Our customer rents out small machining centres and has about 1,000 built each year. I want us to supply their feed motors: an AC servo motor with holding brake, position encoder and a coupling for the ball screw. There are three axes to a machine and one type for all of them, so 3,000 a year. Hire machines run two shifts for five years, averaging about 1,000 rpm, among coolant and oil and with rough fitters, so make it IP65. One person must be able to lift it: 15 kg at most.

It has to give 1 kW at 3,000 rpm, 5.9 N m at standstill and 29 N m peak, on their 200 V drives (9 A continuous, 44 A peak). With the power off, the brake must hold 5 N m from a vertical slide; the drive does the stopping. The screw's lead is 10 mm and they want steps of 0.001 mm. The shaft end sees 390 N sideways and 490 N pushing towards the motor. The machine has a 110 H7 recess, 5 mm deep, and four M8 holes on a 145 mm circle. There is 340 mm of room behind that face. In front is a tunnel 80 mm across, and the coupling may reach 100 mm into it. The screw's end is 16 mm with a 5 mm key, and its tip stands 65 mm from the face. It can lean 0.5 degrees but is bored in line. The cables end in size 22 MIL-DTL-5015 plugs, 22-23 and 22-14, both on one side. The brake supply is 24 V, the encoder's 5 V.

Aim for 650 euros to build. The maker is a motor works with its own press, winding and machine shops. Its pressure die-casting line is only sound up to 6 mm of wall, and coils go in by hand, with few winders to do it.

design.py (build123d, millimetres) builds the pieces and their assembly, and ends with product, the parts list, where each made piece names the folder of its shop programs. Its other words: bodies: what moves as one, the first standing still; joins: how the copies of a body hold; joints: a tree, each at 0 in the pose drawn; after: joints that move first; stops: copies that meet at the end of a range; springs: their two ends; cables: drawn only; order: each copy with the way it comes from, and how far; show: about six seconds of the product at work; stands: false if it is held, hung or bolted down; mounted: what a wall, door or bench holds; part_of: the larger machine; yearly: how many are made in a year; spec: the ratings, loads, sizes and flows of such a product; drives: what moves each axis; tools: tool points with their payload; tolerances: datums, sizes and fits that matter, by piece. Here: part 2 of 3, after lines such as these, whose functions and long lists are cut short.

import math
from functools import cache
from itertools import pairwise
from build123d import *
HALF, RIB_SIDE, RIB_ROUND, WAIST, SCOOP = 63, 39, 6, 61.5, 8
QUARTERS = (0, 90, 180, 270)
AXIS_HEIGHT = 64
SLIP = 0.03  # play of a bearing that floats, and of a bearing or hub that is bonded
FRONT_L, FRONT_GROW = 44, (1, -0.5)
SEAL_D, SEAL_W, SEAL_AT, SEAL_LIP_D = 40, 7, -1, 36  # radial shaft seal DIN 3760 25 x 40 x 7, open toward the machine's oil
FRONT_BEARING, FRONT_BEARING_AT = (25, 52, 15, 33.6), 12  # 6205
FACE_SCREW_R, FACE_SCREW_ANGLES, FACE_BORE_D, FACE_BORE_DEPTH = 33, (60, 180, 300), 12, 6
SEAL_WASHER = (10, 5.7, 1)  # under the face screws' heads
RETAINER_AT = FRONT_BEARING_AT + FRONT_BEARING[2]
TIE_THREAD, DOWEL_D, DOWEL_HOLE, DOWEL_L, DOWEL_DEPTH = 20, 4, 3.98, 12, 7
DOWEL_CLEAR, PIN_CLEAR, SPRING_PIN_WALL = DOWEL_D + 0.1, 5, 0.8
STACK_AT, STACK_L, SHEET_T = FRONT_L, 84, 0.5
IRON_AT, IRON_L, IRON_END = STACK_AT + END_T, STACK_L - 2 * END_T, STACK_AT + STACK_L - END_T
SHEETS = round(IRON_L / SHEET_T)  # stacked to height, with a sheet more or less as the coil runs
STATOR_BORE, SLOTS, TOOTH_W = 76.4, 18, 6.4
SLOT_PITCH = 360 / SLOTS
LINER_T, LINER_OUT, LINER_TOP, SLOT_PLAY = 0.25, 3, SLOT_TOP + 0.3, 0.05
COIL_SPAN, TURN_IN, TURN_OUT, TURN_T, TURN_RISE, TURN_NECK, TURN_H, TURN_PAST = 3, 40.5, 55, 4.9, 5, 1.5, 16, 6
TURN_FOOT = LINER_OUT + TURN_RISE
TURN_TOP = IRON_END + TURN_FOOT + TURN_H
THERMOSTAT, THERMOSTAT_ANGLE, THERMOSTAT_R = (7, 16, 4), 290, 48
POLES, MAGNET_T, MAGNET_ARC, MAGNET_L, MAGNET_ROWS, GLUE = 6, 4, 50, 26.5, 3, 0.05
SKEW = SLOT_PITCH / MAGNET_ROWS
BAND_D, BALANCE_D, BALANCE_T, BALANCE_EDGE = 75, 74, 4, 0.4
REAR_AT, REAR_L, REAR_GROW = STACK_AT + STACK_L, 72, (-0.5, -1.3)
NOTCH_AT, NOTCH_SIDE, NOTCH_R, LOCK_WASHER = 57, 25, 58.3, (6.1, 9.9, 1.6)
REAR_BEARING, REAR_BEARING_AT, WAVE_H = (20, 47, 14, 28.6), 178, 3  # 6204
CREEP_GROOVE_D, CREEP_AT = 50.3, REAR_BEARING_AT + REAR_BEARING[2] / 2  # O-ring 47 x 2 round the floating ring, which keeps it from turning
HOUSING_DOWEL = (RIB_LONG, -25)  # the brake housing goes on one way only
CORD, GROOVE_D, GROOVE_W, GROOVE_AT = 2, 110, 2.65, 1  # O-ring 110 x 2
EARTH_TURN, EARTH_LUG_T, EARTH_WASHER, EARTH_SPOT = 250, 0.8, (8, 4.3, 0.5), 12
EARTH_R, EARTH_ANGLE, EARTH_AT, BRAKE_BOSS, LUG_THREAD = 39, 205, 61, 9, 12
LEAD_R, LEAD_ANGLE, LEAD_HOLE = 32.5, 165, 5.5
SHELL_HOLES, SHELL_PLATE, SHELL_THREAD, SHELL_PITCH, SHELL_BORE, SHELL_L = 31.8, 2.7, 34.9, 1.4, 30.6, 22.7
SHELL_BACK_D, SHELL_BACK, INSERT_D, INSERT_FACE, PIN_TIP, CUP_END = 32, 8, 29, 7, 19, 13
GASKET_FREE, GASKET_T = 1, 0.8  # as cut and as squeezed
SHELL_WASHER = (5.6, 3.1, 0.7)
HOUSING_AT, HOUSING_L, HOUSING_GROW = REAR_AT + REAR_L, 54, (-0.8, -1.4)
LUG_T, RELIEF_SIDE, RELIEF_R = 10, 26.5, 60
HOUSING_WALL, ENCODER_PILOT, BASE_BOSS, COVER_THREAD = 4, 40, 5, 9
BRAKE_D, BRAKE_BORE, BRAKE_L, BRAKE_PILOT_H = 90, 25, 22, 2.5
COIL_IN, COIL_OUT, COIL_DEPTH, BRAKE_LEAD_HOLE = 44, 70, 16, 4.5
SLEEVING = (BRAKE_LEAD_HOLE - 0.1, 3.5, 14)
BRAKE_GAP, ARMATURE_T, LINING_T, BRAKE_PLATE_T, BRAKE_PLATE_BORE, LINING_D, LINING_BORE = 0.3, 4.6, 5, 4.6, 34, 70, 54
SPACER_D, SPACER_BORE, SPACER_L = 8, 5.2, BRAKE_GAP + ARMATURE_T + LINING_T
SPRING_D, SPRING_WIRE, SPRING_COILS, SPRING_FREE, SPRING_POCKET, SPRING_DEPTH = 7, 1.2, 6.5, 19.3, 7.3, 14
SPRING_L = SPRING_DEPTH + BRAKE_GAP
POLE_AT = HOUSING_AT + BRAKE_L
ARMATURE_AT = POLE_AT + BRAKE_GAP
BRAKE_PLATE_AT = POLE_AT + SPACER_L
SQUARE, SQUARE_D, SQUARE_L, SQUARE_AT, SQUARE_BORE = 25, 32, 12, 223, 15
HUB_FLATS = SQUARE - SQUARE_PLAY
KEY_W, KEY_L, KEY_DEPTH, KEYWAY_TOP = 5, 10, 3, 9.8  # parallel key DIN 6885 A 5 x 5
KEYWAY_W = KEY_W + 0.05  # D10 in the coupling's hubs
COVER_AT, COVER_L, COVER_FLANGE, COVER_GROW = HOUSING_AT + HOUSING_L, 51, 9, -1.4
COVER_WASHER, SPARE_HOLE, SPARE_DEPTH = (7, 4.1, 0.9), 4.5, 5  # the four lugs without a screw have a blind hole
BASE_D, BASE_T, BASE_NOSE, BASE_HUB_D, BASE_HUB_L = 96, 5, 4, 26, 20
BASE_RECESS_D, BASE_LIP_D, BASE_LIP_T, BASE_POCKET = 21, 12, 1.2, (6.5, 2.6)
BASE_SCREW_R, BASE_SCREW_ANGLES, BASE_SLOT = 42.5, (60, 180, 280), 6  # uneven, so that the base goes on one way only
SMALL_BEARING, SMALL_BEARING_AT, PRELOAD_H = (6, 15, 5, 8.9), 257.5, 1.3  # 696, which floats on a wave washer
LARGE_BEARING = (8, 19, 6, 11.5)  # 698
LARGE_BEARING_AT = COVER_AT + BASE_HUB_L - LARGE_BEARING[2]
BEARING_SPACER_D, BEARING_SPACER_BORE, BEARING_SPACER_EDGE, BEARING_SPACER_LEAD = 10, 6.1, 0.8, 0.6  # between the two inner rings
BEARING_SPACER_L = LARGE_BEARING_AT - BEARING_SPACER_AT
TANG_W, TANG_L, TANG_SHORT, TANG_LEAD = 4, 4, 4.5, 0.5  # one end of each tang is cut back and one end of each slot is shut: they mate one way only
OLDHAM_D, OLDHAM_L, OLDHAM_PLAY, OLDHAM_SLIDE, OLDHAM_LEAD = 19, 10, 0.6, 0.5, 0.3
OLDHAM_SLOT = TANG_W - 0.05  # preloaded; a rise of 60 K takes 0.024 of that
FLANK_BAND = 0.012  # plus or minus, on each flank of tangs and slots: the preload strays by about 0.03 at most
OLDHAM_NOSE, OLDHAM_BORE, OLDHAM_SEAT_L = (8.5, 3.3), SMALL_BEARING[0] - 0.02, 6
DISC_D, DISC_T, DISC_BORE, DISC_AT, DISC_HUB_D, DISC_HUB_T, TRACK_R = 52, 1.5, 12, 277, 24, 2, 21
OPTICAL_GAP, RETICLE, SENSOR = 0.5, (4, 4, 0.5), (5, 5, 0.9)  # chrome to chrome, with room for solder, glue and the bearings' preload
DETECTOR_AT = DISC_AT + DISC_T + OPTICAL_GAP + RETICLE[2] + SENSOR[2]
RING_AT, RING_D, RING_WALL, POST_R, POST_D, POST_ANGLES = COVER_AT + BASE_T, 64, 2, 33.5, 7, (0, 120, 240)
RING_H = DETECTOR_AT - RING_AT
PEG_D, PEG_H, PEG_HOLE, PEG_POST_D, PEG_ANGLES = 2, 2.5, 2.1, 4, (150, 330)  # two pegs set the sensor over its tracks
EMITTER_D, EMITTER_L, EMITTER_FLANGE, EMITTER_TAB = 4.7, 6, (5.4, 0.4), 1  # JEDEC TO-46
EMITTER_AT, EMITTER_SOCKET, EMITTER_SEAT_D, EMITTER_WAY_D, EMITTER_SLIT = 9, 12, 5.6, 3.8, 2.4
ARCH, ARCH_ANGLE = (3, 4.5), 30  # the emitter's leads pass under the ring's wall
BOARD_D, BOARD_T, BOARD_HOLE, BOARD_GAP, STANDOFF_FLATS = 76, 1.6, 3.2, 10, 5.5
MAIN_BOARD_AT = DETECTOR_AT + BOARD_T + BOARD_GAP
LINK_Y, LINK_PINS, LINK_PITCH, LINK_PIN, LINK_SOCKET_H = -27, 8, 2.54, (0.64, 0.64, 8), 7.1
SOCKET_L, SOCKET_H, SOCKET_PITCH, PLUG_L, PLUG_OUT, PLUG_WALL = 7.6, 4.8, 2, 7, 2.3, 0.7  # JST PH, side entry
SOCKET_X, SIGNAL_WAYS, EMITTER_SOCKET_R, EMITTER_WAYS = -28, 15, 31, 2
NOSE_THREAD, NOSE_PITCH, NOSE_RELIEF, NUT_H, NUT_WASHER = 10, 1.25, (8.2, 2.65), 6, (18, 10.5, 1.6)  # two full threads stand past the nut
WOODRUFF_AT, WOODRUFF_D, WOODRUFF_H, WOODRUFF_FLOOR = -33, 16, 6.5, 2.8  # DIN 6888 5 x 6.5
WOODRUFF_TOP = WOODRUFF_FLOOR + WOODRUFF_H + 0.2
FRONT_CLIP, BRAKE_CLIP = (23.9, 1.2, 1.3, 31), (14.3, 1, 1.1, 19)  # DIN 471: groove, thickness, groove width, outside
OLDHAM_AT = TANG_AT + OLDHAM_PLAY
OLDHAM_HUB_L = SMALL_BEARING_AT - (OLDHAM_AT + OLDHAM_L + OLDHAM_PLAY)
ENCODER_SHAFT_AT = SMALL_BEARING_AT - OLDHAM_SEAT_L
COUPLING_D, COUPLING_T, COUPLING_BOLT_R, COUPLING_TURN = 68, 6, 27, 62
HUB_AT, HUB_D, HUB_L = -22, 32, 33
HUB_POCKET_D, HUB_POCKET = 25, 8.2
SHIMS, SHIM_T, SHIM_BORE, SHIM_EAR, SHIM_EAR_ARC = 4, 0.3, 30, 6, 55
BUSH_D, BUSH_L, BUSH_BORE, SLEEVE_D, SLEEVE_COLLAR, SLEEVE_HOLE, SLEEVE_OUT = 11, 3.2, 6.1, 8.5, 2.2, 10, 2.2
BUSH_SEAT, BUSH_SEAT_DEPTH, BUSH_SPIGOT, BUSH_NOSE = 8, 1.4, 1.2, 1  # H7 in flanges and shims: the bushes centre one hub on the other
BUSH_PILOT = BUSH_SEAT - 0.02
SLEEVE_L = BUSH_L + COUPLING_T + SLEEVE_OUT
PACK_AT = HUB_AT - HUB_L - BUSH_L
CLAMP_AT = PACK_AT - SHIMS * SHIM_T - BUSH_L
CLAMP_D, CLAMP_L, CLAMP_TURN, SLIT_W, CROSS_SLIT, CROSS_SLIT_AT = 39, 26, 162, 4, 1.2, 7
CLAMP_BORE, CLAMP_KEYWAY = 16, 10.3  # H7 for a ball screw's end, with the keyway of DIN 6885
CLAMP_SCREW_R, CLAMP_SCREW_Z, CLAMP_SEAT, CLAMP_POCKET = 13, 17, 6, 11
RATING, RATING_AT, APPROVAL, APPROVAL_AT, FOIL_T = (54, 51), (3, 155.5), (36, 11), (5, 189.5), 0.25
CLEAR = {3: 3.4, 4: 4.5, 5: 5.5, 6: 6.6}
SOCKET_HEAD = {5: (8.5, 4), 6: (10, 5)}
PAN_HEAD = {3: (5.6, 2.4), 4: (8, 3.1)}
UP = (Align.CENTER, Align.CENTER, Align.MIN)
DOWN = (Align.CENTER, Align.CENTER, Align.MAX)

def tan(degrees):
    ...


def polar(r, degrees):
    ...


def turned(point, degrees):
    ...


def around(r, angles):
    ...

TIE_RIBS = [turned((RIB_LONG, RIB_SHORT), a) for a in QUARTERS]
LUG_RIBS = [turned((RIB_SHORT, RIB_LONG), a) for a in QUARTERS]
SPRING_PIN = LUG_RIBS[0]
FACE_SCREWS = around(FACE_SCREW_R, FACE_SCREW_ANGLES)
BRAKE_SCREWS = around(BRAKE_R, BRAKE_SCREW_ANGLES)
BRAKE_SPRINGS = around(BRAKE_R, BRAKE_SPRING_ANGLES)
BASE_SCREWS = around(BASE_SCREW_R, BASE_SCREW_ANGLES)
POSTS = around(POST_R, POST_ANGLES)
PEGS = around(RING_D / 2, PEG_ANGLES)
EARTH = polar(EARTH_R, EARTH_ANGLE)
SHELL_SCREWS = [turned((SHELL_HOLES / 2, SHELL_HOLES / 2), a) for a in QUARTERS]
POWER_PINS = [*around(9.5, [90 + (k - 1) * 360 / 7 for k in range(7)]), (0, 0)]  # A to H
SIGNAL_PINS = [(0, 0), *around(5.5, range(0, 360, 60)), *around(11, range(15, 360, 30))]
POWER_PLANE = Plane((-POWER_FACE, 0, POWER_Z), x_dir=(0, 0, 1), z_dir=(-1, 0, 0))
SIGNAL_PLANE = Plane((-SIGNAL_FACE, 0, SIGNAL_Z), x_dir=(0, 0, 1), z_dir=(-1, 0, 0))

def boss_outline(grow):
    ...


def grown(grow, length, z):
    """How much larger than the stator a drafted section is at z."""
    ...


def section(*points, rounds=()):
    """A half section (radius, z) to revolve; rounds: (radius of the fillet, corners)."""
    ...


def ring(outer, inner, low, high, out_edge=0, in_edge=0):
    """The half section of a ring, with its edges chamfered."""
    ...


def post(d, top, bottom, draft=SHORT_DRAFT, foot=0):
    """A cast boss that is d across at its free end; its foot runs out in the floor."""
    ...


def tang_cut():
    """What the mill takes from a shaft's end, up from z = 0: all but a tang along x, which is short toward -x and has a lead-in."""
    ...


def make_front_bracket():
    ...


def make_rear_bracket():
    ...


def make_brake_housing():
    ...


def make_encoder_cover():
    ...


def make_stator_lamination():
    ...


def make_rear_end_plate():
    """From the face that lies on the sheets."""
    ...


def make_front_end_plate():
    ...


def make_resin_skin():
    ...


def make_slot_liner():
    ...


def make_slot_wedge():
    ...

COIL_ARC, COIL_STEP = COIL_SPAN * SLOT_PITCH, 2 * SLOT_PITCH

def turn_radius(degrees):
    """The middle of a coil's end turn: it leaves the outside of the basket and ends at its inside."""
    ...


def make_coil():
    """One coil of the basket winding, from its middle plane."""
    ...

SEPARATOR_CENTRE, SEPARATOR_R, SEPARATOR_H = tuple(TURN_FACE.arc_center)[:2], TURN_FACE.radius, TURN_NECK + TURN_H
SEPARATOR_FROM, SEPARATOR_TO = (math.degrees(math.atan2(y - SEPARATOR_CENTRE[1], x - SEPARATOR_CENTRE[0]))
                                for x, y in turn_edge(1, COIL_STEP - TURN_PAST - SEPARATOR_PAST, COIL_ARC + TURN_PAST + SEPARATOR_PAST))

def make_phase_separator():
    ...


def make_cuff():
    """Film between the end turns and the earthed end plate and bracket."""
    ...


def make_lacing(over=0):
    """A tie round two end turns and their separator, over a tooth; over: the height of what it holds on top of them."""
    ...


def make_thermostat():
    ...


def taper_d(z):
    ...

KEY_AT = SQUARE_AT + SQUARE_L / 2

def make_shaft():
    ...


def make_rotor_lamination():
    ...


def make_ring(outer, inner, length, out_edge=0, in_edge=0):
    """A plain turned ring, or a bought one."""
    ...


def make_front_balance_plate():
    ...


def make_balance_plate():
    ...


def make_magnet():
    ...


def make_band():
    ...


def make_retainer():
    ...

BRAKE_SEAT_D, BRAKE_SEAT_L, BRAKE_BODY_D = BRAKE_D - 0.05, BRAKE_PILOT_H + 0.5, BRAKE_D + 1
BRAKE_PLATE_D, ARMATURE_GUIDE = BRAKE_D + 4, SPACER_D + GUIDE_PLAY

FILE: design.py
@cache
def make_brake_body():
    with BuildPart() as p:
        seat, r = BRAKE_SEAT_D / 2, BRAKE_BODY_D / 2
        revolve(section((BRAKE_BORE / 2, 0), (seat - 0.4, 0), (seat, 0.4), (seat, BRAKE_SEAT_L), (r, BRAKE_SEAT_L + 0.5), (r, BRAKE_L - 0.4), (r - 0.4, BRAKE_L), (BRAKE_BORE / 2, BRAKE_L)), Axis.Z)
        revolve(ring(COIL_OUT, COIL_IN, BRAKE_L - COIL_DEPTH, BRAKE_L), Axis.Z, mode=Mode.SUBTRACT)
        with Locations(*BRAKE_SCREWS):
            Cylinder(CLEAR[5] / 2, BRAKE_L, align=UP, mode=Mode.SUBTRACT)
        with Locations(*[(x, y, BRAKE_L) for x, y in BRAKE_SPRINGS]):
            Cylinder(SPRING_POCKET / 2, SPRING_DEPTH, align=DOWN, mode=Mode.SUBTRACT)
        with Locations(polar(LEAD_R, LEAD_ANGLE)):
            Cylinder(BRAKE_LEAD_HOLE / 2, BRAKE_L, align=UP, mode=Mode.SUBTRACT)
    return p.part


@cache
def make_armature():
    with BuildPart() as p:
        with BuildSketch():
            Circle(BRAKE_PLATE_D / 2)
            Circle(BRAKE_PLATE_BORE / 2, mode=Mode.SUBTRACT)
            with Locations(*BRAKE_SCREWS):
                Circle(ARMATURE_GUIDE / 2, mode=Mode.SUBTRACT)
        extrude(amount=ARMATURE_T)
    return p.part


@cache
def make_brake_plate():
    with BuildPart() as p:
        with BuildSketch():
            Circle(BRAKE_PLATE_D / 2)
            Circle(BRAKE_PLATE_BORE / 2, mode=Mode.SUBTRACT)
            with Locations(*BRAKE_SCREWS):
                Circle(CLEAR[5] / 2, mode=Mode.SUBTRACT)
        extrude(amount=BRAKE_PLATE_T)
    return p.part


def make_brake_spacer():
    return make_ring(SPACER_D, SPACER_BORE, SPACER_L)


def make_brake_spring():
    return make_ring(SPRING_D, SPRING_D - 2 * SPRING_WIRE, SPRING_L)


@cache
def make_brake_hub():
    with BuildPart() as p:
        revolve(ring(SQUARE_D, SQUARE_BORE, 0, SQUARE_L, 0.5, 0.4), Axis.Z)
        Box(HUB_FLATS, HUB_FLATS, SQUARE_L, align=UP, mode=Mode.INTERSECT)
        Box(KEYWAY_TOP, KEY_W, SQUARE_L, align=(Align.MIN, Align.CENTER, Align.MIN), mode=Mode.SUBTRACT)
    return p.part


@cache
def make_friction_disc():
    with BuildPart() as p:
        with BuildSketch():
            Circle(LINING_D / 2)
            RectangleRounded(SQUARE, SQUARE, 2, mode=Mode.SUBTRACT)
        extrude(amount=LINING_T)
        for low in (0, LINING_T - 0.5):
            with Locations((0, 0, low)):
                Cylinder(LINING_BORE / 2, 0.5, align=UP, mode=Mode.SUBTRACT)
    return p.part


def make_brake_coil():
    return make_ring(COIL_OUT - 0.4, COIL_IN + 0.4, COIL_DEPTH - 1, 0.6, 0.6)


# ================================================================ encoder
BASE_NOSE_D = ENCODER_PILOT - 0.03
SMALL_SEAT, LARGE_SEAT = SMALL_BEARING[1] + 0.01, LARGE_BEARING[1] + SLIP
BASE_LIP, BASE_STEP = SMALL_BEARING_AT - PRELOAD_H - COVER_AT, LARGE_BEARING_AT - COVER_AT


@cache
def make_encoder_base():
    small, large, nose, hub, recess = SMALL_SEAT / 2, LARGE_SEAT / 2, BASE_NOSE_D / 2, BASE_HUB_D / 2, BASE_RECESS_D / 2
    with BuildPart() as p:
        revolve(section((recess, -BASE_NOSE), (nose - 0.5, -BASE_NOSE), (nose, 0.5 - BASE_NOSE), (nose, 0), (BASE_D / 2, 0), (BASE_D / 2, BASE_T), (hub, BASE_T), (hub, BASE_HUB_L - 0.5), (hub - 0.5, BASE_HUB_L),
                        (large + 0.3, BASE_HUB_L), (large, BASE_HUB_L - 0.3), (large, BASE_STEP), (small + 0.3, BASE_STEP), (small, BASE_STEP - 0.3), (small, BASE_LIP), (BASE_LIP_D / 2, BASE_LIP),
                        (BASE_LIP_D / 2, BASE_LIP - BASE_LIP_T), (recess, BASE_LIP - BASE_LIP_T)), Axis.Z)
        with BuildSketch():  # slots, in which the encoder's zero is turned to the rotor's poles
            for a in BASE_SCREW_ANGLES:
                SlotArc(CenterArc((0, 0), BASE_SCREW_R, a - BASE_SLOT, 2 * BASE_SLOT, mode=Mode.PRIVATE), CLEAR[4])
        extrude(amount=BASE_T, mode=Mode.SUBTRACT)
        with Locations(*POSTS):
            Cylinder(BOARD_HOLE / 2, BASE_T, align=UP, mode=Mode.SUBTRACT)
            Cylinder(BASE_POCKET[0] / 2, BASE_POCKET[1], align=UP, mode=Mode.SUBTRACT)
    return p.part


ENCODER_SHAFT_L = DISC_AT + DISC_T + 0.5 - ENCODER_SHAFT_AT
SMALL_JOURNAL, LARGE_JOURNAL = SMALL_BEARING[0] + 0.005, LARGE_BEARING[0] + 0.005  # k5
LARGE_SHOULDER = LARGE_BEARING_AT + LARGE_BEARING[2] - ENCODER_SHAFT_AT
SMALL_SHOULDER = LARGE_SHOULDER - LARGE_BEARING[2] + 0.3  # within the 698, so that the spacer bears on its inner ring
DISC_PILOT, DISC_SEAT, DISC_NECK = DISC_BORE - 2 * GLUE, DISC_AT - ENCODER_SHAFT_AT, 10.4


@cache
def make_encoder_shaft():
    small, large, neck, hub, pilot = SMALL_JOURNAL / 2, LARGE_JOURNAL / 2, DISC_NECK / 2, DISC_HUB_D / 2, DISC_PILOT / 2
    with BuildPart() as p:
        revolve(section((0, 0), (small - 0.3, 0), (small, 0.3), (small, SMALL_SHOULDER), (large - 0.3, SMALL_SHOULDER), (large, SMALL_SHOULDER + 0.3), (large, LARGE_SHOULDER), (neck, LARGE_SHOULDER),
                        (neck, DISC_SEAT - DISC_HUB_T), (hub, DISC_SEAT - DISC_HUB_T), (hub, DISC_SEAT), (pilot, DISC_SEAT), (pilot, ENCODER_SHAFT_L - 0.3), (pilot - 0.3, ENCODER_SHAFT_L), (0, ENCODER_SHAFT_L)), Axis.Z)
    return p.part


@cache
def make_bearing_spacer():
    """From the face on the large bearing; the chamfer clears the small bearing's shield."""
    r, bore, length, edge, lead_in = BEARING_SPACER_D / 2, BEARING_SPACER_BORE / 2, BEARING_SPACER_L, BEARING_SPACER_EDGE, BEARING_SPACER_LEAD
    with BuildPart() as p:
        revolve(section((bore, lead_in), (bore + lead_in, 0), (r, 0), (r, length - edge), (r - edge, length), (bore, length)), Axis.Z)
    return p.part


@cache
def make_oldham_hub():
    """From the nose, which holds both inner rings and their spacer on the shaft's shoulder, to the tang."""
    bore, nose, floor = OLDHAM_BORE / 2, OLDHAM_NOSE[0] / 2, OLDHAM_SEAT_L + 0.5
    with BuildPart() as p:
        revolve(section((0, floor), (bore, floor), (bore, 0.3), (bore + 0.3, 0), (nose, 0), (nose, OLDHAM_NOSE[1]), (OLDHAM_D / 2, OLDHAM_NOSE[1]), (OLDHAM_D / 2, OLDHAM_HUB_L + TANG_L), (0, OLDHAM_HUB_L + TANG_L)), Axis.Z)
        with Locations((0, 0, OLDHAM_HUB_L)):
            add(tang_cut(), mode=Mode.SUBTRACT)
    return p.part


OLDHAM_SHUT = TANG_SHORT + OLDHAM_SLIDE


@cache
def make_oldham_disc():
    """Its slots open toward +x and +y; it is the same either way up."""
    with BuildPart() as p:
        Cylinder(OLDHAM_D / 2, OLDHAM_L, align=UP)
        for face in (Plane.XY, Plane((0, 0, OLDHAM_L), x_dir=(0, 1, 0), z_dir=(0, 0, -1))):
            for width, depth, taper in ((OLDHAM_SLOT, TANG_L, 0), (OLDHAM_SLOT + 2 * OLDHAM_LEAD, OLDHAM_LEAD, 45)):
                with BuildSketch(face), Locations((OLDHAM_D / 2 - OLDHAM_SHUT, 0)):
                    SlotCenterToCenter(OLDHAM_D, width)
                extrude(amount=depth, taper=taper, mode=Mode.SUBTRACT)
    return p.part


RING_BORE = BASE_HUB_D + 0.1


def arch():
    """The opening under the ring's wall, which the mould's lower half forms."""
    with BuildPart(mode=Mode.PRIVATE) as p:
        with BuildSketch(), PolarLocations(RING_D / 2 - RING_WALL, 1, ARCH_ANGLE):
            Rectangle(5 * RING_WALL, ARCH[0])
        extrude(amount=ARCH[1], taper=3)
    return p.part


@cache
def make_emitter_ring():
    r, lean = RING_D / 2, RING_H * tan(1)
    with BuildPart() as p:
        revolve(section((RING_BORE / 2, 0), (r + lean, 0), (r, RING_H), (r - RING_WALL + lean, RING_H), (r - RING_WALL, RING_WALL), (RING_BORE / 2, RING_WALL), rounds=[(1, (4,))]), Axis.Z)
        with Locations(*POSTS):
            add(post(POST_D, RING_H, 0, 1))
            add(post(BOARD_HOLE + 0.1, 0, RING_H, 0.6), mode=Mode.SUBTRACT)
        with Locations(*PEGS):
            add(post(PEG_POST_D, RING_H, 0, 0.6))
            add(post(PEG_D - 0.1, RING_H + PEG_H, RING_H, 1))
        # the emitter's socket takes its flange, and is slit for its tab and leads
        with Locations((TRACK_R, 0)):
            add(post(EMITTER_SEAT_D + 2.6, EMITTER_SOCKET, RING_WALL, 1, 0.8))
            add(post(EMITTER_SEAT_D, EMITTER_AT, EMITTER_SOCKET, 1), mode=Mode.SUBTRACT)
            add(post(EMITTER_WAY_D, RING_WALL, EMITTER_AT, 1), mode=Mode.SUBTRACT)
        with BuildSketch(Plane.XY.offset(RING_WALL)), Locations((TRACK_R, 0)):
            Rectangle(EMITTER_SLIT, 6, align=(Align.CENTER, Align.MIN))
        extrude(amount=EMITTER_SOCKET, taper=-1, mode=Mode.SUBTRACT)
        add(arch(), mode=Mode.SUBTRACT)
    return p.part


@cache
def make_emitter():
    with BuildPart() as p:
        Cylinder(EMITTER_D / 2, EMITTER_L, align=UP)
        fillet(p.edges().sort_by(Axis.Z)[-1], 1.8)
        Cylinder(EMITTER_FLANGE[0] / 2, EMITTER_FLANGE[1], align=UP)
        Box(EMITTER_TAB, EMITTER_FLANGE[0] / 2 + EMITTER_TAB, EMITTER_FLANGE[1], align=(Align.CENTER, Align.MIN, Align.MIN))
    return p.part


@cache
def make_chip(size):
    with BuildPart() as p:
        Box(*size, align=UP)
    return p.part


@cache
def make_main_board():
    with BuildPart() as p:
        with BuildSketch():
            Circle(BOARD_D / 2)
            with Locations(*POSTS):
                Circle(BOARD_HOLE / 2, mode=Mode.SUBTRACT)
        extrude(amount=BOARD_T)
    return p.part


@cache
def make_detector_board():
    with BuildPart() as p:
        add(make_main_board())
        with Locations(*PEGS):
            Cylinder(PEG_HOLE / 2, BOARD_T, align=UP, mode=Mode.SUBTRACT)
    return p.part


@cache
def make_board_link():
    with BuildPart() as p:
        Box(LINK_PINS * LINK_PITCH, LINK_PITCH, LINK_PITCH, align=UP)
        with GridLocations(LINK_PITCH, 0, LINK_PINS, 1):
            Box(*LINK_PIN, align=UP)
    return p.part


@cache
def make_link_socket():
    with BuildPart() as p:
        Box(LINK_PINS * LINK_PITCH, LINK_PITCH, LINK_SOCKET_H, align=UP)
        with GridLocations(LINK_PITCH, 0, LINK_PINS, 1):
            Box(*LINK_PIN[:2], LINK_SOCKET_H - 1, align=UP, mode=Mode.SUBTRACT)
    return p.part


IN_SOCKET = Pos(-PLUG_OUT, 0, PLUG_WALL)


@cache
def make_socket(ways):
    with BuildPart() as p:
        Box(SOCKET_L, (ways + 1) * SOCKET_PITCH, SOCKET_H, align=UP)
        with Locations(IN_SOCKET):
            add(make_plug(ways), mode=Mode.SUBTRACT)
    return p.part


@cache
def make_plug(ways):
    with BuildPart() as p:
        Box(PLUG_L, ways * SOCKET_PITCH, SOCKET_H - 2 * PLUG_WALL, align=UP)
        with Locations((0, ways // 4 * SOCKET_PITCH, 0)):  # polarising key
            Box(PLUG_L, SOCKET_PITCH, SOCKET_H - PLUG_WALL, align=UP)
    return p.part


# ================================================================ coupling
HUB_TURN = COUPLING_TURN + 90
TAPPED_BOLTS = around(COUPLING_BOLT_R, (0, 180))
PASSING_BOLTS = around(COUPLING_BOLT_R, (90, 270))
CLAMP_SKEW = CLAMP_TURN - COUPLING_TURN
CLAMP_TAPPED = around(COUPLING_BOLT_R, (CLAMP_SKEW, CLAMP_SKEW + 180))
CLAMP_PASSING = around(COUPLING_BOLT_R, (CLAMP_SKEW + 90, CLAMP_SKEW + 270))


@cache
def make_motor_hub():
    """From the flange's face toward the motor."""
    r, neck = COUPLING_D / 2, HUB_D / 2
    with BuildPart() as p:
        revolve(section((HUB_POCKET_D / 2, 0), (r - 0.4, 0), (r, 0.4), (r, COUPLING_T - 0.4), (r - 0.4, COUPLING_T), (neck, COUPLING_T), (neck, HUB_L - 0.5), (neck - 0.5, HUB_L),
                        (taper_d(HUB_AT) / 2 + 0.5, HUB_L), (taper_d(HUB_AT - 0.5) / 2, HUB_L - 0.5), (taper_d(HUB_AT - HUB_L + HUB_POCKET) / 2, HUB_POCKET), (HUB_POCKET_D / 2, HUB_POCKET)), Axis.Z)
        Box(WOODRUFF_TOP, KEYWAY_W, HUB_L, align=(Align.MIN, Align.CENTER, Align.MIN), mode=Mode.SUBTRACT)
        with Locations(*TAPPED_BOLTS):
            Cylinder(6 / 2, COUPLING_T, align=UP, mode=Mode.SUBTRACT)
            Cylinder(BUSH_SEAT / 2, BUSH_SEAT_DEPTH, align=UP, mode=Mode.SUBTRACT)
        with Locations(*PASSING_BOLTS):
            Cylinder(SLEEVE_HOLE / 2, COUPLING_T, align=UP, mode=Mode.SUBTRACT)
    return p.part


@cache
def make_clamp_hub():
    """From the flange's face toward the free end; the slit lies along +x."""
    r, neck, bore = COUPLING_D / 2, CLAMP_D / 2, CLAMP_BORE / 2
    with BuildPart() as p:
        revolve(section((bore, 0), (r - 0.4, 0), (r, 0.4), (r, COUPLING_T - 0.4), (r - 0.4, COUPLING_T), (neck, COUPLING_T), (neck, CLAMP_L - 0.5), (neck - 0.5, CLAMP_L), (bore + 0.5, CLAMP_L), (bore, CLAMP_L - 0.5)), Axis.Z)
        with Locations(*CLAMP_TAPPED):
            Cylinder(6 / 2, COUPLING_T, align=UP, mode=Mode.SUBTRACT)
            Cylinder(BUSH_SEAT / 2, BUSH_SEAT_DEPTH, align=UP, mode=Mode.SUBTRACT)
        with Locations(*CLAMP_PASSING):
            Cylinder(SLEEVE_HOLE / 2, COUPLING_T, align=UP, mode=Mode.SUBTRACT)
        Box(CLAMP_KEYWAY, KEYWAY_W, CLAMP_L, align=(Align.MAX, Align.CENTER, Align.MIN), mode=Mode.SUBTRACT)
        # the cross slit frees the two jaws from the flange
        with Locations((0, 0, CROSS_SLIT_AT)):
            Box(CLAMP_D, 2 * CLAMP_D, CROSS_SLIT, align=(Align.MIN, Align.CENTER, Align.MIN), mode=Mode.SUBTRACT)
            Box(CLAMP_D, SLIT_W, CLAMP_L, align=(Align.MIN, Align.CENTER, Align.MIN), mode=Mode.SUBTRACT)
        with Locations(Plane((CLAMP_SCREW_R, 0, CLAMP_SCREW_Z), z_dir=(0, 1, 0))):
            Cylinder(6 / 2, CLAMP_D, mode=Mode.SUBTRACT)
            Cylinder(CLEAR[6] / 2, CLAMP_D, align=UP, mode=Mode.SUBTRACT)
            with Locations((0, 0, CLAMP_SEAT)):
                Cylinder(CLAMP_POCKET / 2, CLAMP_D, align=UP, mode=Mode.SUBTRACT)
    return p.part


@cache
def make_shim():
    with BuildPart() as p:
        with BuildSketch():
            with BuildLine():
                for a in QUARTERS:
                    ear = [turned((COUPLING_BOLT_R + x, y), a) for x, y in around(SHIM_EAR, (-SHIM_EAR_ARC, 0, SHIM_EAR_ARC))]
                    arc = ThreePointArc(*ear)
                    TangentArc(arc @ 1, turned(ear[0], 90), tangent=arc % 1)
            make_face()
            Circle(SHIM_BORE / 2, mode=Mode.SUBTRACT)
            with Locations(*TAPPED_BOLTS, *PASSING_BOLTS):
                Circle(BUSH_SEAT / 2, mode=Mode.SUBTRACT)
        extrude(amount=SHIM_T)
    return p.part


@cache
def make_bush():
    """From the face on the shims: its nose centres them, and its spigot sits in a flange."""
    bore, pilot, r, end = BUSH_BORE / 2, BUSH_PILOT / 2, BUSH_D / 2, BUSH_L + BUSH_SPIGOT
    with BuildPart() as p:
        revolve(section((bore, -BUSH_NOSE), (pilot, -BUSH_NOSE), (pilot, 0), (r, 0), (r, BUSH_L), (pilot, BUSH_L), (pilot, end - 0.3), (pilot - 0.3, end), (bore, end)), Axis.Z)
    return p.part


@cache
def make_sleeve():
    with BuildPart() as p:
        revolve(section((BUSH_BORE / 2, 0), (BUSH_D / 2, 0), (BUSH_D / 2, SLEEVE_COLLAR), (SLEEVE_D / 2, SLEEVE_COLLAR), (SLEEVE_D / 2, SLEEVE_L - 0.3), (SLEEVE_D / 2 - 0.3, SLEEVE_L), (BUSH_BORE / 2, SLEEVE_L)), Axis.Z)
    return p.part


# ================================================================ plates
@cache
def make_foil(size):
    with BuildPart() as p:
        with BuildSketch():
            RectangleRounded(*size, 1)
        extrude(amount=FOIL_T)
    return p.part


def make_rating_plate():
    return make_foil(RATING)


def make_approval_label():
    return make_foil(APPROVAL)


# ================================================================ bought parts
def shank(d, length):
    return section((0, 0), (0, -length), (d / 2 - d / 10, -length), (d / 2, d / 10 - length), (d / 2, 0))


def hexagon(across_flats, height, bore=0):
    """A hexagon with its corners turned off."""
    r = across_flats / 2
    with BuildPart(mode=Mode.PRIVATE) as p:
        with BuildSketch():
            RegularPolygon(r, 6, major_radius=False)
        extrude(amount=height)
        revolve(ring(2.4 * r, bore, 0, height, 0.19 * r), Axis.Z, mode=Mode.INTERSECT)
    return p.part


@cache
def make_socket_screw(d, length):
    head, key = SOCKET_HEAD[d]
    with BuildPart() as p:
        Cylinder(head / 2, d, align=UP)
        chamfer(p.edges().sort_by(Axis.Z)[-1], d / 12)
        revolve(shank(d, length), Axis.Z)
        with BuildSketch(Plane.XY.offset(d)):
            RegularPolygon(key / 2, 6, major_radius=False)
        extrude(amount=-0.55 * d, mode=Mode.SUBTRACT)
    return p.part


@cache
def make_pan_screw(d, length):
    head, height = PAN_HEAD[d]
    with BuildPart() as p:
        Cylinder(head / 2, height, align=UP)
        fillet(p.edges().sort_by(Axis.Z)[-1], 0.55 * height)
        revolve(shank(d, length), Axis.Z)
        with Locations((0, 0, height)):
            Box(d, d / 5, 0.6 * height, align=DOWN, mode=Mode.SUBTRACT)
            Box(d / 5, d, 0.6 * height, align=DOWN, mode=Mode.SUBTRACT)
    return p.part


@cache
def make_hex_bolt(length):
    with BuildPart() as p:
        add(hexagon(10, 4))
        revolve(shank(6, length), Axis.Z)
    return p.part


@cache
def make_nut(d, across_flats, height):
    with BuildPart() as p:
        add(hexagon(across_flats, height, d))
    return p.part


def ball_track(bearing, play):
    """The half section of the row of balls, as a bead on the inner ring."""
    with BuildSketch(Plane.XZ, mode=Mode.PRIVATE) as s:
        with Locations((bearing[3] / 2 - bearing[2] / 8, bearing[2] / 2)):
            Circle(bearing[2] / 4 + play)
    return s.sketch


@cache
def make_inner_ring(bearing):
    with BuildPart() as p:
        revolve(ring(bearing[3], bearing[0], 0, bearing[2], 0, 0.3), Axis.Z)
        revolve(ball_track(bearing, 0) & ring(bearing[1], bearing[3] - 1, 0, bearing[2]), Axis.Z)
    return p.part


@cache
def make_outer_ring(bearing):
    with BuildPart() as p:
        revolve(ring(bearing[1], bearing[3] + 0.5, 0, bearing[2], 0.3), Axis.Z)
        revolve(ball_track(bearing, 0.04), Axis.Z, mode=Mode.SUBTRACT)
    return p.part


@cache
def make_circlip(clip):
    groove, thickness, _, outside = clip
    with BuildPart() as p:
        with BuildSketch():
            Circle(outside / 2)
            Circle(groove / 2, mode=Mode.SUBTRACT)
            with Locations((outside / 2, 0)):
                Rectangle(outside, 2, mode=Mode.SUBTRACT)
        extrude(amount=thickness)
    return p.part


@cache
def make_seal():
    """As moulded, from its closed back: the lip grips the shaft under its garter spring, and the rubber shell its bore."""
    r, lip = SEAL_D / 2 + 0.1, FRONT_BEARING[0] / 2 - 0.3
    with BuildPart() as p:
        revolve(section((lip, 0.4), (lip + 2, 0), (lip + 3, 0), (lip + 3.3, 0.5), (lip + 4.5, 0.5), (lip + 4.8, 0), (r - 0.5, 0), (r, 0.5), (r, SEAL_W), (r - 2, SEAL_W), (r - 2, 2), (lip + 2.5, 2),
                        (lip + 2.5, SEAL_W - 1.5), (lip + 0.8, SEAL_W - 1.5), (lip, SEAL_W - 2.5), (lip + 0.8, 1.5)), Axis.Z)
        with Locations((0, 0, SEAL_W - 2.7)):
            Torus(lip + 2.8, 0.8)
    return p.part


@cache
def make_wave_spring(bearing, width, t, height, waves):
    """At its working height."""
    outer = 0.49 * bearing[1]
    inner = outer - width
    rise = (0, 0, 0.5, 1, 1, 1, 0.5, 0)
    cuts = [Wire.make_polygon([(*polar(r, 45 * k / waves), rise[k % 8] * (height - t) + z) for r, z in ((inner, 0), (outer, 0), (outer, t), (inner, t))]) for k in range(8 * waves)]
    with BuildPart() as p:
        add(Solid.make_loft(cuts, ruled=True))
    return p.part


@cache
def make_o_ring(bore):
    with BuildPart() as p:
        Torus((bore + CORD) / 2, CORD / 2)
    return p.part


@cache
def make_spring_pin():
    """As it sits in its holes."""
    with BuildPart() as p:
        revolve(ring(DOWEL_D, DOWEL_D - 2 * SPRING_PIN_WALL, 0, DOWEL_L, 0.4), Axis.Z, 350)
    return p.part


@cache
def make_woodruff_key():
    with BuildPart() as p:
        Cylinder(WOODRUFF_D / 2, KEY_W, rotation=(0, 90, 0))
        split(bisect_by=Plane.XZ.offset(WOODRUFF_D / 2 - WOODRUFF_H))
    return p.part


@cache
def make_parallel_key():
    with BuildPart() as p:
        with BuildSketch(Plane.YZ):
            SlotOverall(KEY_L, KEY_W, rotation=90)
        extrude(amount=KEY_W)
    return p.part


@cache
def make_earth_lug():
    with BuildPart() as p:
        with BuildSketch():
            Circle(4)
            Rectangle(12, 4.5, align=(Align.MIN, Align.CENTER))
            Circle(2.15, mode=Mode.SUBTRACT)
        extrude(amount=EARTH_LUG_T)
        with Locations((9.5, 0, 2.2)):
            Cylinder(2, 5, rotation=(0, 90, 0))
    return p.part


def shell_plate(bore):
    with BuildSketch(mode=Mode.PRIVATE) as s:
        add(boss_outline(0))
        Circle(bore / 2, mode=Mode.SUBTRACT)
        with Locations(*SHELL_SCREWS):
            Circle(3.2 / 2, mode=Mode.SUBTRACT)
    return s.sketch


@cache
def make_gasket():
    with BuildPart() as p:
        extrude(shell_plate(SHELL_BACK_D + 0.5), amount=GASKET_FREE)
    return p.part


@cache
def make_shell():
    crest, root, start = SHELL_THREAD / 2, SHELL_THREAD / 2 - 0.75, SHELL_L - 11 * SHELL_PITCH - 0.5
    thread = [point for k in range(11) for z in [start + k * SHELL_PITCH] for point in ((root, z), (crest, z + 0.55), (crest, z + 0.85))]
    with BuildPart() as p:
        extrude(shell_plate(INSERT_D), amount=SHELL_PLATE)
        revolve(section((INSERT_D / 2, -SHELL_BACK), (SHELL_BACK_D / 2, -SHELL_BACK), (SHELL_BACK_D / 2, 0), (root, 0), *thread, (root, SHELL_L - 0.5), (root - 0.3, SHELL_L),
                        (SHELL_BORE / 2, SHELL_L), (SHELL_BORE / 2, INSERT_FACE), (INSERT_D / 2, INSERT_FACE)), Axis.Z)
        with Locations((0, SHELL_BORE / 2, INSERT_FACE)):  # polarising key
            Box(2.2, 2, SHELL_L - INSERT_FACE - 2, align=UP)
    return p.part

@cache
def make_insert(pins, d):
    with BuildPart() as p:
        with BuildSketch(Plane.XY.offset(-SHELL_BACK)):
            Circle(INSERT_D / 2)
            with Locations(*pins):
                Circle(d / 2, mode=Mode.SUBTRACT)
        extrude(amount=SHELL_BACK + INSERT_FACE)
    return p.part


@cache
def make_contact(d):
    """A pin with its solder cup."""
    with BuildPart() as p:
        revolve(section((0, -CUP_END), (d / 2 + 0.5, -CUP_END), (d / 2 + 0.5, -SHELL_BACK), (d / 2, -SHELL_BACK), (d / 2, PIN_TIP), (0, PIN_TIP), rounds=[(0.45 * d, (4,))]), Axis.Z)
    return p.part


# ================================================================ places
def at(station, point=(0, 0), turn=0):
    """A piece's z to the rear, at that station and that point of the section."""
    return Plane((station, point[0], AXIS_HEIGHT + point[1]), x_dir=(0, 1, 0), z_dir=(1, 0, 0)).location * Rot(0, 0, turn)


def back(station, point=(0, 0), turn=0):
    """The same with its z to the front."""
    return at(station, point, turn) * Rot(180, 0, 0)


def on_top(place):
    """Flat on the rear bracket's drafted top."""
    slope = math.degrees(math.atan2(REAR_GROW[0] - REAR_GROW[1], REAR_L))
    return Location((place[1], place[0], AXIS_HEIGHT + HALF + grown(REAR_GROW, REAR_L, place[1] - REAR_AT))) * Rot(0, slope, 0) * Rot(0, 0, 90)


POWER = at(REAR_AT) * POWER_PLANE.location
SIGNAL = at(COVER_AT) * SIGNAL_PLANE.location
POWER_SHELL, SIGNAL_SHELL = POWER * Pos(0, 0, GASKET_T), SIGNAL * Pos(0, 0, GASKET_T)
EARTH_LUG = back(REAR_AT + EARTH_AT - EARTH_WASHER[2], EARTH, EARTH_TURN)
SLOT_ANGLES = [k * SLOT_PITCH for k in range(SLOTS)]
COIL_ANGLES = SLOT_ANGLES[::2]
TURN_NECKS = (IRON_AT - TURN_FOOT + TURN_NECK, IRON_END + TURN_FOOT - TURN_NECK)
LACING_ANGLES = [a + SLOT_PITCH / 2 for a in COIL_ANGLES]
REAR_LACING_ANGLES = [a for a in LACING_ANGLES if a != THERMOSTAT_ANGLE]
SIGNAL_SOCKET = at(MAIN_BOARD_AT + BOARD_T, (SOCKET_X, 0))
LAMP_SOCKET = at(DETECTOR_AT + BOARD_T, polar(EMITTER_SOCKET_R, ARCH_ANGLE), ARCH_ANGLE + 180)
MAGNETS = [(IRON_AT + (row + 0.5) * IRON_L / MAGNET_ROWS - MAGNET_L / 2, pole * 360 / POLES + row * SKEW) for row in range(MAGNET_ROWS) for pole in range(POLES)]
ON_MOTOR_HUB = [turned(p, HUB_TURN) for p in TAPPED_BOLTS]
ON_CLAMP_HUB = [turned(p, HUB_TURN) for p in PASSING_BOLTS]
PACK_END = PACK_AT - SHIMS * SHIM_T
NUT_AT = HUB_AT - HUB_L + HUB_POCKET
ROTOR_TURN = COUPLING_TURN

if __name__ == "__main__":
    assembly = Compound(children=[
        at(0) * make_front_bracket(),  # Front bracket-1
        at(REAR_AT) * make_rear_bracket(),  # Rear bracket-1
        at(HOUSING_AT) * make_brake_housing(),  # Brake housing-1
        at(COVER_AT) * make_encoder_cover(),  # Encoder cover-1
        back(SEAL_AT + SEAL_W) * make_seal(),  # Shaft seal-1
        at(RETAINER_AT) * make_retainer(),  # Retainer-1
        *[back(FACE_BORE_DEPTH, p) * make_ring(*SEAL_WASHER) for p in FACE_SCREWS],  # Sealing washer
        *[back(FACE_BORE_DEPTH - SEAL_WASHER[2], p) * make_socket_screw(5, 30) for p in FACE_SCREWS],  # Face screw
        at(FRONT_BEARING_AT) * make_outer_ring(FRONT_BEARING),  # Front bearing outer ring-1
        at(FRONT_BEARING_AT) * make_inner_ring(FRONT_BEARING),  # Front bearing inner ring-1
        at(REAR_BEARING_AT) * make_outer_ring(REAR_BEARING),  # Rear bearing outer ring-1
        at(REAR_BEARING_AT) * make_inner_ring(REAR_BEARING),  # Rear bearing inner ring-1
        at(REAR_BEARING_AT + REAR_BEARING[2]) * make_wave_spring(REAR_BEARING, 3.5, 0.5, WAVE_H, 4),  # Wave spring-1
        at(CREEP_AT) * make_o_ring(REAR_BEARING[1]),  # Bearing O-ring-1
        *[at(z, SPRING_PIN) * make_spring_pin() for z in (FRONT_L - DOWEL_DEPTH, REAR_AT + DOWEL_DEPTH - DOWEL_L)],  # Spring pin
        at(HOUSING_AT - DOWEL_DEPTH, HOUSING_DOWEL) * make_ring(DOWEL_D, 0, DOWEL_L, 0.4),  # Dowel-1
        *[at(REAR_AT + NOTCH_AT, p) * make_ring(LOCK_WASHER[1], LOCK_WASHER[0], LOCK_WASHER[2]) for p in TIE_RIBS],  # Lock washer
        *[at(REAR_AT + NOTCH_AT + LOCK_WASHER[2], p, a + 30) * make_hex_bolt(160) for p, a in zip(TIE_RIBS, QUARTERS)],  # Tie bolt
        *[at(HOUSING_AT + LUG_T, p) * make_socket_screw(5, 20) for p in LUG_RIBS],  # Housing screw
        *[at(COVER_AT + COVER_FLANGE, p) * make_ring(*COVER_WASHER) for p in TIE_RIBS],  # Cover washer
        *[at(COVER_AT + COVER_FLANGE + COVER_WASHER[2], p) * make_pan_screw(4, 16) for p in TIE_RIBS],  # Cover screw
        *[at(z + GROOVE_AT + GROOVE_W / 2) * make_o_ring(GROOVE_D) for z in (HOUSING_AT, COVER_AT)],  # O-ring
        on_top(RATING_AT) * make_rating_plate(),  # Rating plate-1
        on_top(APPROVAL_AT) * make_approval_label(),  # Approval label-1

        *[at(IRON_AT + k * SHEET_T) * make_stator_lamination() for k in range(SHEETS)],  # Stator lamination
        back(IRON_AT) * make_front_end_plate(),  # Front end plate-1
        at(IRON_END) * make_rear_end_plate(),  # Rear end plate-1
        at(STACK_AT) * make_resin_skin(),  # Resin skin-1
        *[at(IRON_AT - LINER_OUT, turn=a) * make_slot_liner() for a in SLOT_ANGLES],  # Slot liner
        *[at(IRON_AT - LINER_OUT, turn=a) * make_slot_wedge() for a in SLOT_ANGLES],  # Slot wedge
        *[at(IRON_AT + IRON_L / 2, turn=a) * make_coil() for a in COIL_ANGLES],  # Stator coil
        *[at(z, turned(SEPARATOR_CENTRE, a), a + SEPARATOR_FROM) * make_phase_separator() for z in (TURN_NECKS[0] - SEPARATOR_H, TURN_NECKS[1]) for a in COIL_ANGLES],  # Phase separator
        *[place * make_cuff() for place in (back(IRON_AT), at(IRON_END))],  # End turn cuff
        *[place * make_lacing() for place in [back(TURN_NECKS[0], turn=a) for a in LACING_ANGLES] + [at(TURN_NECKS[1], turn=a) for a in REAR_LACING_ANGLES]],  # Lacing
        at(TURN_TOP, polar(THERMOSTAT_R, THERMOSTAT_ANGLE), THERMOSTAT_ANGLE) * make_thermostat(),  # Thermal switch-1
        at(TURN_NECKS[1], turn=THERMOSTAT_ANGLE) * make_lacing(THERMOSTAT[2]),  # Switch lacing-1
        EARTH_LUG * make_earth_lug(),  # Earth lug-1
        *[EARTH_LUG * Pos(0, 0, z) * make_ring(*EARTH_WASHER) for z in (-EARTH_WASHER[2], EARTH_LUG_T)],  # Earth washer
        EARTH_LUG * Pos(0, 0, EARTH_LUG_T + EARTH_WASHER[2]) * make_pan_screw(4, 10),  # Earth screw-1

        at(0, turn=ROTOR_TURN) * make_shaft(),  # Shaft-1
        *[at(IRON_AT + k * SHEET_T) * make_rotor_lamination() for k in range(SHEETS)],  # Rotor lamination
        at(IRON_AT - BALANCE_T) * make_front_balance_plate(),  # Front balance plate-1
        at(IRON_END) * make_balance_plate(),  # Balance plate-1
        *[at(z, turn=a) * make_magnet() for z, a in MAGNETS],  # Rotor magnet
        at(IRON_AT) * make_band(),  # Magnet band-1
        at(FRONT_BEARING_AT - FRONT_CLIP[1]) * make_circlip(FRONT_CLIP),  # Bearing circlip-1

        at(HOUSING_AT) * make_brake_body(),  # Brake body-1
        at(POLE_AT - COIL_DEPTH) * make_brake_coil(),  # Brake coil-1
        back(POLE_AT - COIL_DEPTH, polar(LEAD_R, LEAD_ANGLE)) * make_ring(*SLEEVING),  # Lead sleeving-1
        *[at(POLE_AT - SPRING_DEPTH, p) * make_brake_spring() for p in BRAKE_SPRINGS],  # Brake spring
        at(ARMATURE_AT) * make_armature(),  # Armature-1
        at(ARMATURE_AT + ARMATURE_T, turn=ROTOR_TURN) * make_friction_disc(),  # Friction disc-1
        at(BRAKE_PLATE_AT) * make_brake_plate(),  # Brake plate-1
        *[at(POLE_AT, p) * make_brake_spacer() for p in BRAKE_SCREWS],  # Brake spacer
        *[at(BRAKE_PLATE_AT + BRAKE_PLATE_T, p) * make_socket_screw(5, 45) for p in BRAKE_SCREWS],  # Brake screw
        at(SQUARE_AT, turn=ROTOR_TURN) * make_brake_hub(),  # Brake hub-1
        at(KEY_AT, polar(SQUARE_BORE / 2 - KEY_DEPTH, ROTOR_TURN), ROTOR_TURN) * make_parallel_key(),  # Brake key-1
        at(SQUARE_AT + SQUARE_L) * make_circlip(BRAKE_CLIP),  # Hub circlip-1

        at(OLDHAM_AT, turn=ROTOR_TURN) * make_oldham_disc(),  # Oldham disc-1
        at(COVER_AT) * make_encoder_base(),  # Encoder base-1
        *[at(COVER_AT + BASE_T, p) * make_pan_screw(4, 12) for p in BASE_SCREWS],  # Base screw
        at(ENCODER_SHAFT_AT) * make_encoder_shaft(),  # Encoder shaft-1
        back(SMALL_BEARING_AT, turn=ROTOR_TURN + 90) * make_oldham_hub(),  # Oldham hub-1
        at(SMALL_BEARING_AT - PRELOAD_H) * make_wave_spring(SMALL_BEARING, 1.2, 0.2, PRELOAD_H, 3),  # Preload washer-1
        at(SMALL_BEARING_AT) * make_outer_ring(SMALL_BEARING),  # Small bearing outer ring-1
        at(SMALL_BEARING_AT) * make_inner_ring(SMALL_BEARING),  # Small bearing inner ring-1
        back(LARGE_BEARING_AT) * make_bearing_spacer(),  # Bearing spacer-1
        at(LARGE_BEARING_AT) * make_outer_ring(LARGE_BEARING),  # Disc bearing outer ring-1
        at(LARGE_BEARING_AT) * make_inner_ring(LARGE_BEARING),  # Disc bearing inner ring-1
        at(DISC_AT) * make_ring(DISC_D, DISC_BORE, DISC_T, 0.2, 0.2),  # Code disc-1
        at(RING_AT) * make_emitter_ring(),  # Emitter ring-1
        at(RING_AT + EMITTER_AT, (TRACK_R, 0)) * make_emitter(),  # Emitter-1
        at(DETECTOR_AT) * make_detector_board(),  # Detector board-1
        back(DETECTOR_AT, (TRACK_R, 0)) * make_chip(SENSOR),  # Photo sensor-1
        back(DETECTOR_AT - SENSOR[2], (TRACK_R, 0)) * make_chip(RETICLE),  # Reticle-1
        LAMP_SOCKET * make_socket(EMITTER_WAYS),  # Emitter socket-1
        LAMP_SOCKET * IN_SOCKET * make_plug(EMITTER_WAYS),  # Emitter plug-1
        at(MAIN_BOARD_AT) * make_main_board(),  # Main board-1
        *[back(COVER_AT + BASE_POCKET[1], p) * make_pan_screw(3, 30) for p in POSTS],  # Ring screw
        *[at(DETECTOR_AT + BOARD_T, p) * make_nut(3, STANDOFF_FLATS, BOARD_GAP) for p in POSTS],  # Board spacer
        *[at(MAIN_BOARD_AT + BOARD_T, p) * make_pan_screw(3, 6) for p in POSTS],  # Board screw
        at(DETECTOR_AT + BOARD_T, (0, LINK_Y)) * make_board_link(),  # Board link-1
        at(MAIN_BOARD_AT - LINK_SOCKET_H, (0, LINK_Y)) * make_link_socket(),  # Link socket-1
        SIGNAL_SOCKET * make_socket(SIGNAL_WAYS),  # Signal socket-1
        SIGNAL_SOCKET * IN_SOCKET * make_plug(SIGNAL_WAYS),  # Signal plug-1

        *[place * Pos(0, 0, (GASKET_T - GASKET_FREE) / 2) * make_gasket() for place in (POWER, SIGNAL)],  # Gasket
        POWER_SHELL * make_shell(),  # Power receptacle-1
        POWER_SHELL * make_insert(tuple(POWER_PINS), 2.4),  # Power insert-1
        *[POWER_SHELL * Pos(p) * make_contact(2.4) for p in POWER_PINS],  # Power contact
        SIGNAL_SHELL * make_shell(),  # Signal receptacle-1
        SIGNAL_SHELL * make_insert(tuple(SIGNAL_PINS), 1.6),  # Signal insert-1
        *[SIGNAL_SHELL * Pos(p) * make_contact(1.6) for p in SIGNAL_PINS],  # Signal contact
        *[place * Pos(*p, SHELL_PLATE) * make_ring(*SHELL_WASHER) for place in (POWER_SHELL, SIGNAL_SHELL) for p in SHELL_SCREWS],  # Receptacle washer
        *[place * Pos(*p, SHELL_PLATE + SHELL_WASHER[2]) * make_pan_screw(3, 10) for place in (POWER_SHELL, SIGNAL_SHELL) for p in SHELL_SCREWS],  # Receptacle screw

        at(WOODRUFF_AT, polar(WOODRUFF_FLOOR + WOODRUFF_D / 2, ROTOR_TURN + 90), ROTOR_TURN) * make_woodruff_key(),  # Woodruff key-1
        at(HUB_AT - HUB_L, turn=HUB_TURN) * make_motor_hub(),  # Motor hub-1
        back(NUT_AT) * make_ring(*NUT_WASHER),  # Shaft washer-1
        back(NUT_AT - NUT_WASHER[2]) * make_nut(NOSE_THREAD, 16, NUT_H),  # Shaft nut-1
        *[back(PACK_AT - k * SHIM_T, turn=COUPLING_TURN) * make_shim() for k in range(SHIMS)],  # Shim
        back(CLAMP_AT, turn=CLAMP_TURN) * make_clamp_hub(),  # Clamp hub-1
        back(CLAMP_AT, turn=CLAMP_TURN) * Plane((CLAMP_SCREW_R, CLAMP_SEAT, CLAMP_SCREW_Z), z_dir=(0, 1, 0)).location * make_socket_screw(6, 16),  # Clamp screw-1
        *[place * make_bush() for place in [at(PACK_AT, p) for p in ON_MOTOR_HUB] + [back(PACK_END, p) for p in ON_CLAMP_HUB]],  # Bush
        *[place * make_sleeve() for place in [back(PACK_END, p) for p in ON_MOTOR_HUB] + [at(PACK_AT, p) for p in ON_CLAMP_HUB]],  # Sleeve
        *[place * make_hex_bolt(25) for place in [back(PACK_END - SLEEVE_L, p, COUPLING_TURN) for p in ON_MOTOR_HUB] + [at(PACK_AT + SLEEVE_L, p, COUPLING_TURN + 30) for p in ON_CLAMP_HUB]],  # Coupling bolt
        *[place * make_nut(6, 10, 3) for place in [at(HUB_AT - HUB_L + COUPLING_T, p, COUPLING_TURN) for p in ON_MOTOR_HUB] + [back(CLAMP_AT - COUPLING_T, p, COUPLING_TURN + 30) for p in ON_CLAMP_HUB]],  # Coupling nut
    ])


# ================================================================ the product
PAINT = "#4a5f70 paint"
COUNT = {"Stator lamination": SHEETS, "Rotor lamination": SHEETS, "Slot liner": SLOTS, "Slot wedge": SLOTS, "Stator coil": len(COIL_ANGLES), "Rotor magnet": len(MAGNETS),
         "Phase separator": 2 * len(COIL_ANGLES), "End turn cuff": 2, "Lacing": len(LACING_ANGLES + REAR_LACING_ANGLES), "Cover washer": 4, "Receptacle washer": 8, "Ring screw": 3,
         "Face screw": 3, "Sealing washer": 3, "Spring pin": 2, "Lock washer": 4, "Tie bolt": 4, "Housing screw": 4, "Cover screw": 4, "Brake spring": len(BRAKE_SPRINGS), "Brake spacer": 3, "Brake screw": 3, "Base screw": 3,
         "Board spacer": 3, "Board screw": 3, "Power contact": len(POWER_PINS), "Signal contact": len(SIGNAL_PINS), "Receptacle screw": 8, "Shim": SHIMS, "Bush": 4, "Sleeve": 4, "Coupling bolt": 4, "Coupling nut": 4}
FRONT, REAR, SIDE, ABOVE = [-1, 0, 0], [1, 0, 0], [0, -1, 0], [0, 0, 1]


def copies(*names):
    return [f"{name}-{k + 1}" for name in names for k in range(COUNT.get(name, 1))]


def put(what, way=None, travel=0, **how):
    step = {"put": [what] if isinstance(what, str) else what, **how}
    return {**step, "from": way, "travel": travel} if way else step


def radial(degrees):
    return [0, *polar(1, degrees)]


def spot(station, r=0, degrees=0):
    y, z = polar(r, degrees)
    return [station, y, AXIS_HEIGHT + z]


def made(folder, material, finish, **more):
    return {"folder": folder, "material": material, "finish": finish, **more}


def bought(name, material, finish, **more):
    return {"bought": name, "material": material, "finish": finish, **more}


def standard(name, finish="blackened steel"):
    return {"bought": name, "finish": finish}


def lead(d, colour, *points):
    return {"d": d, "finish": colour + " plastic", "through": [["frame", list(p), list(way)] for p, way in points]}


def tangent(degrees, way=1):
    return radial(degrees + 90 * way)


def coil_end(k):
    """Where the leads leave a coil: the middle of its rear end turn."""
    return turn_radius(COIL_ARC / 2), COIL_ANGLES[k % len(COIL_ANGLES)] + COIL_ARC / 2


def along(station, r, start, end):
    """A lead's way round the axis."""
    steps = math.ceil(abs(end - start) / 30)
    return [(spot(station, r, a), tangent(a, math.copysign(1, end - start))) for k in range(steps + 1) for a in [start + (end - start) * k / steps]]


def hank(r, out_at, back_at, start, turn, end):
    """The slack that lets a lead be joined outside its housing: round the axis, and back at another station."""
    apex = turn + math.copysign(math.degrees((back_at - out_at) / 2 / r), turn - start)
    return [*along(out_at, r, start, turn), (spot((out_at + back_at) / 2, r, apex), REAR if back_at > out_at else FRONT), *along(back_at, r, turn, end)]


def coil_link(first, second, lift, run_r):
    (r, a), b = coil_end(first), coil_end(first)[1] + COIL_STEP * (second - first)
    return lead(2.2, "white", (spot(TURN_TOP, r, a + 4), REAR), *along(TURN_TOP + lift, run_r, a + 18, b - 18), (spot(TURN_TOP, r, b - 4), FRONT))


def to_cup(shell, pin):
    return [(list((shell * Pos(*pin, -CUP_END - behind)).position), SIDE) for behind in (2, 0)]


def to_power(d, colour, letter, *points):
    return lead(d, colour, *points, *to_cup(POWER_SHELL, POWER_PINS["ABCDEFGH".index(letter)]))


def emitter_lead(side, colour):
    """Down the emitter's socket, out through its slit and the arch, and round the board's edge into the plug."""
    x, floor, plug = TRACK_R + side * 0.5, RING_AT + RING_WALL + 1.2, DETECTOR_AT + BOARD_T + SOCKET_H / 2
    place = lambda station, r, aside: [station, *(v + h for v, h in zip(turned((r, -side * aside), ARCH_ANGLE), (0, AXIS_HEIGHT)))]
    return lead(0.8, colour, ([RING_AT + EMITTER_AT, x, AXIS_HEIGHT], FRONT), ([floor + 3, x, AXIS_HEIGHT], FRONT), ([floor, x, AXIS_HEIGHT + 3], ABOVE), ([floor, x, AXIS_HEIGHT + 8], ABOVE),
                (place(floor, RING_D / 2 - 4, 0.5), radial(ARCH_ANGLE)), (place(floor, BOARD_D / 2, 0.5), radial(ARCH_ANGLE)), (place(floor + 7, BOARD_D / 2 + 7, 0.5), REAR),
                (place(plug - 7, BOARD_D / 2 + 7, 1), REAR), (place(plug, EMITTER_SOCKET_R + PLUG_OUT + PLUG_L / 2, 1), radial(ARCH_ANGLE + 180)))


def flanks(width, z, turn=0):
    """The two faces of a tang or slot that lies along x, or is turned from there."""
    return [{"at": [*turned((0, side * width / 2), turn), z], "place": FLANK_BAND} for side in (-1, 1)]


def held_height(x, z, band, locators):
    """A face that is held to its height over the piece's underside, which is datum A; the locators are B and C."""
    return {"datums": [[x, 0, 0], *locators], "features": [{"at": [x, 0, z], "place": band}]}


def coil_at(degrees):
    """The coil whose end turns lie outermost there."""
    return f"Stator coil-{round(degrees // COIL_STEP) + 1}"


HANK_FRONT, HANK_REAR = TURN_TOP + 15, TURN_TOP + 33.5
PLUG_MOUTH = SOCKET_X - PLUG_OUT - PLUG_L / 2
PLUG_AT = MAIN_BOARD_AT + BOARD_T + SOCKET_H / 2
SIGNAL_WIRES = sorted(sorted(SIGNAL_PINS)[:SIGNAL_WAYS], key=lambda p: -p[1])
POWER_UNIT, SIGNAL_UNIT = "receptacle MS3102A22-23P, 8 pins, 500 V 23 A", "receptacle MS3102A22-14P, 19 pins, 13 A"
LACING = "polyester lacing tape, 3 wide, class F"
RELEASE = {"brake": -BRAKE_GAP}
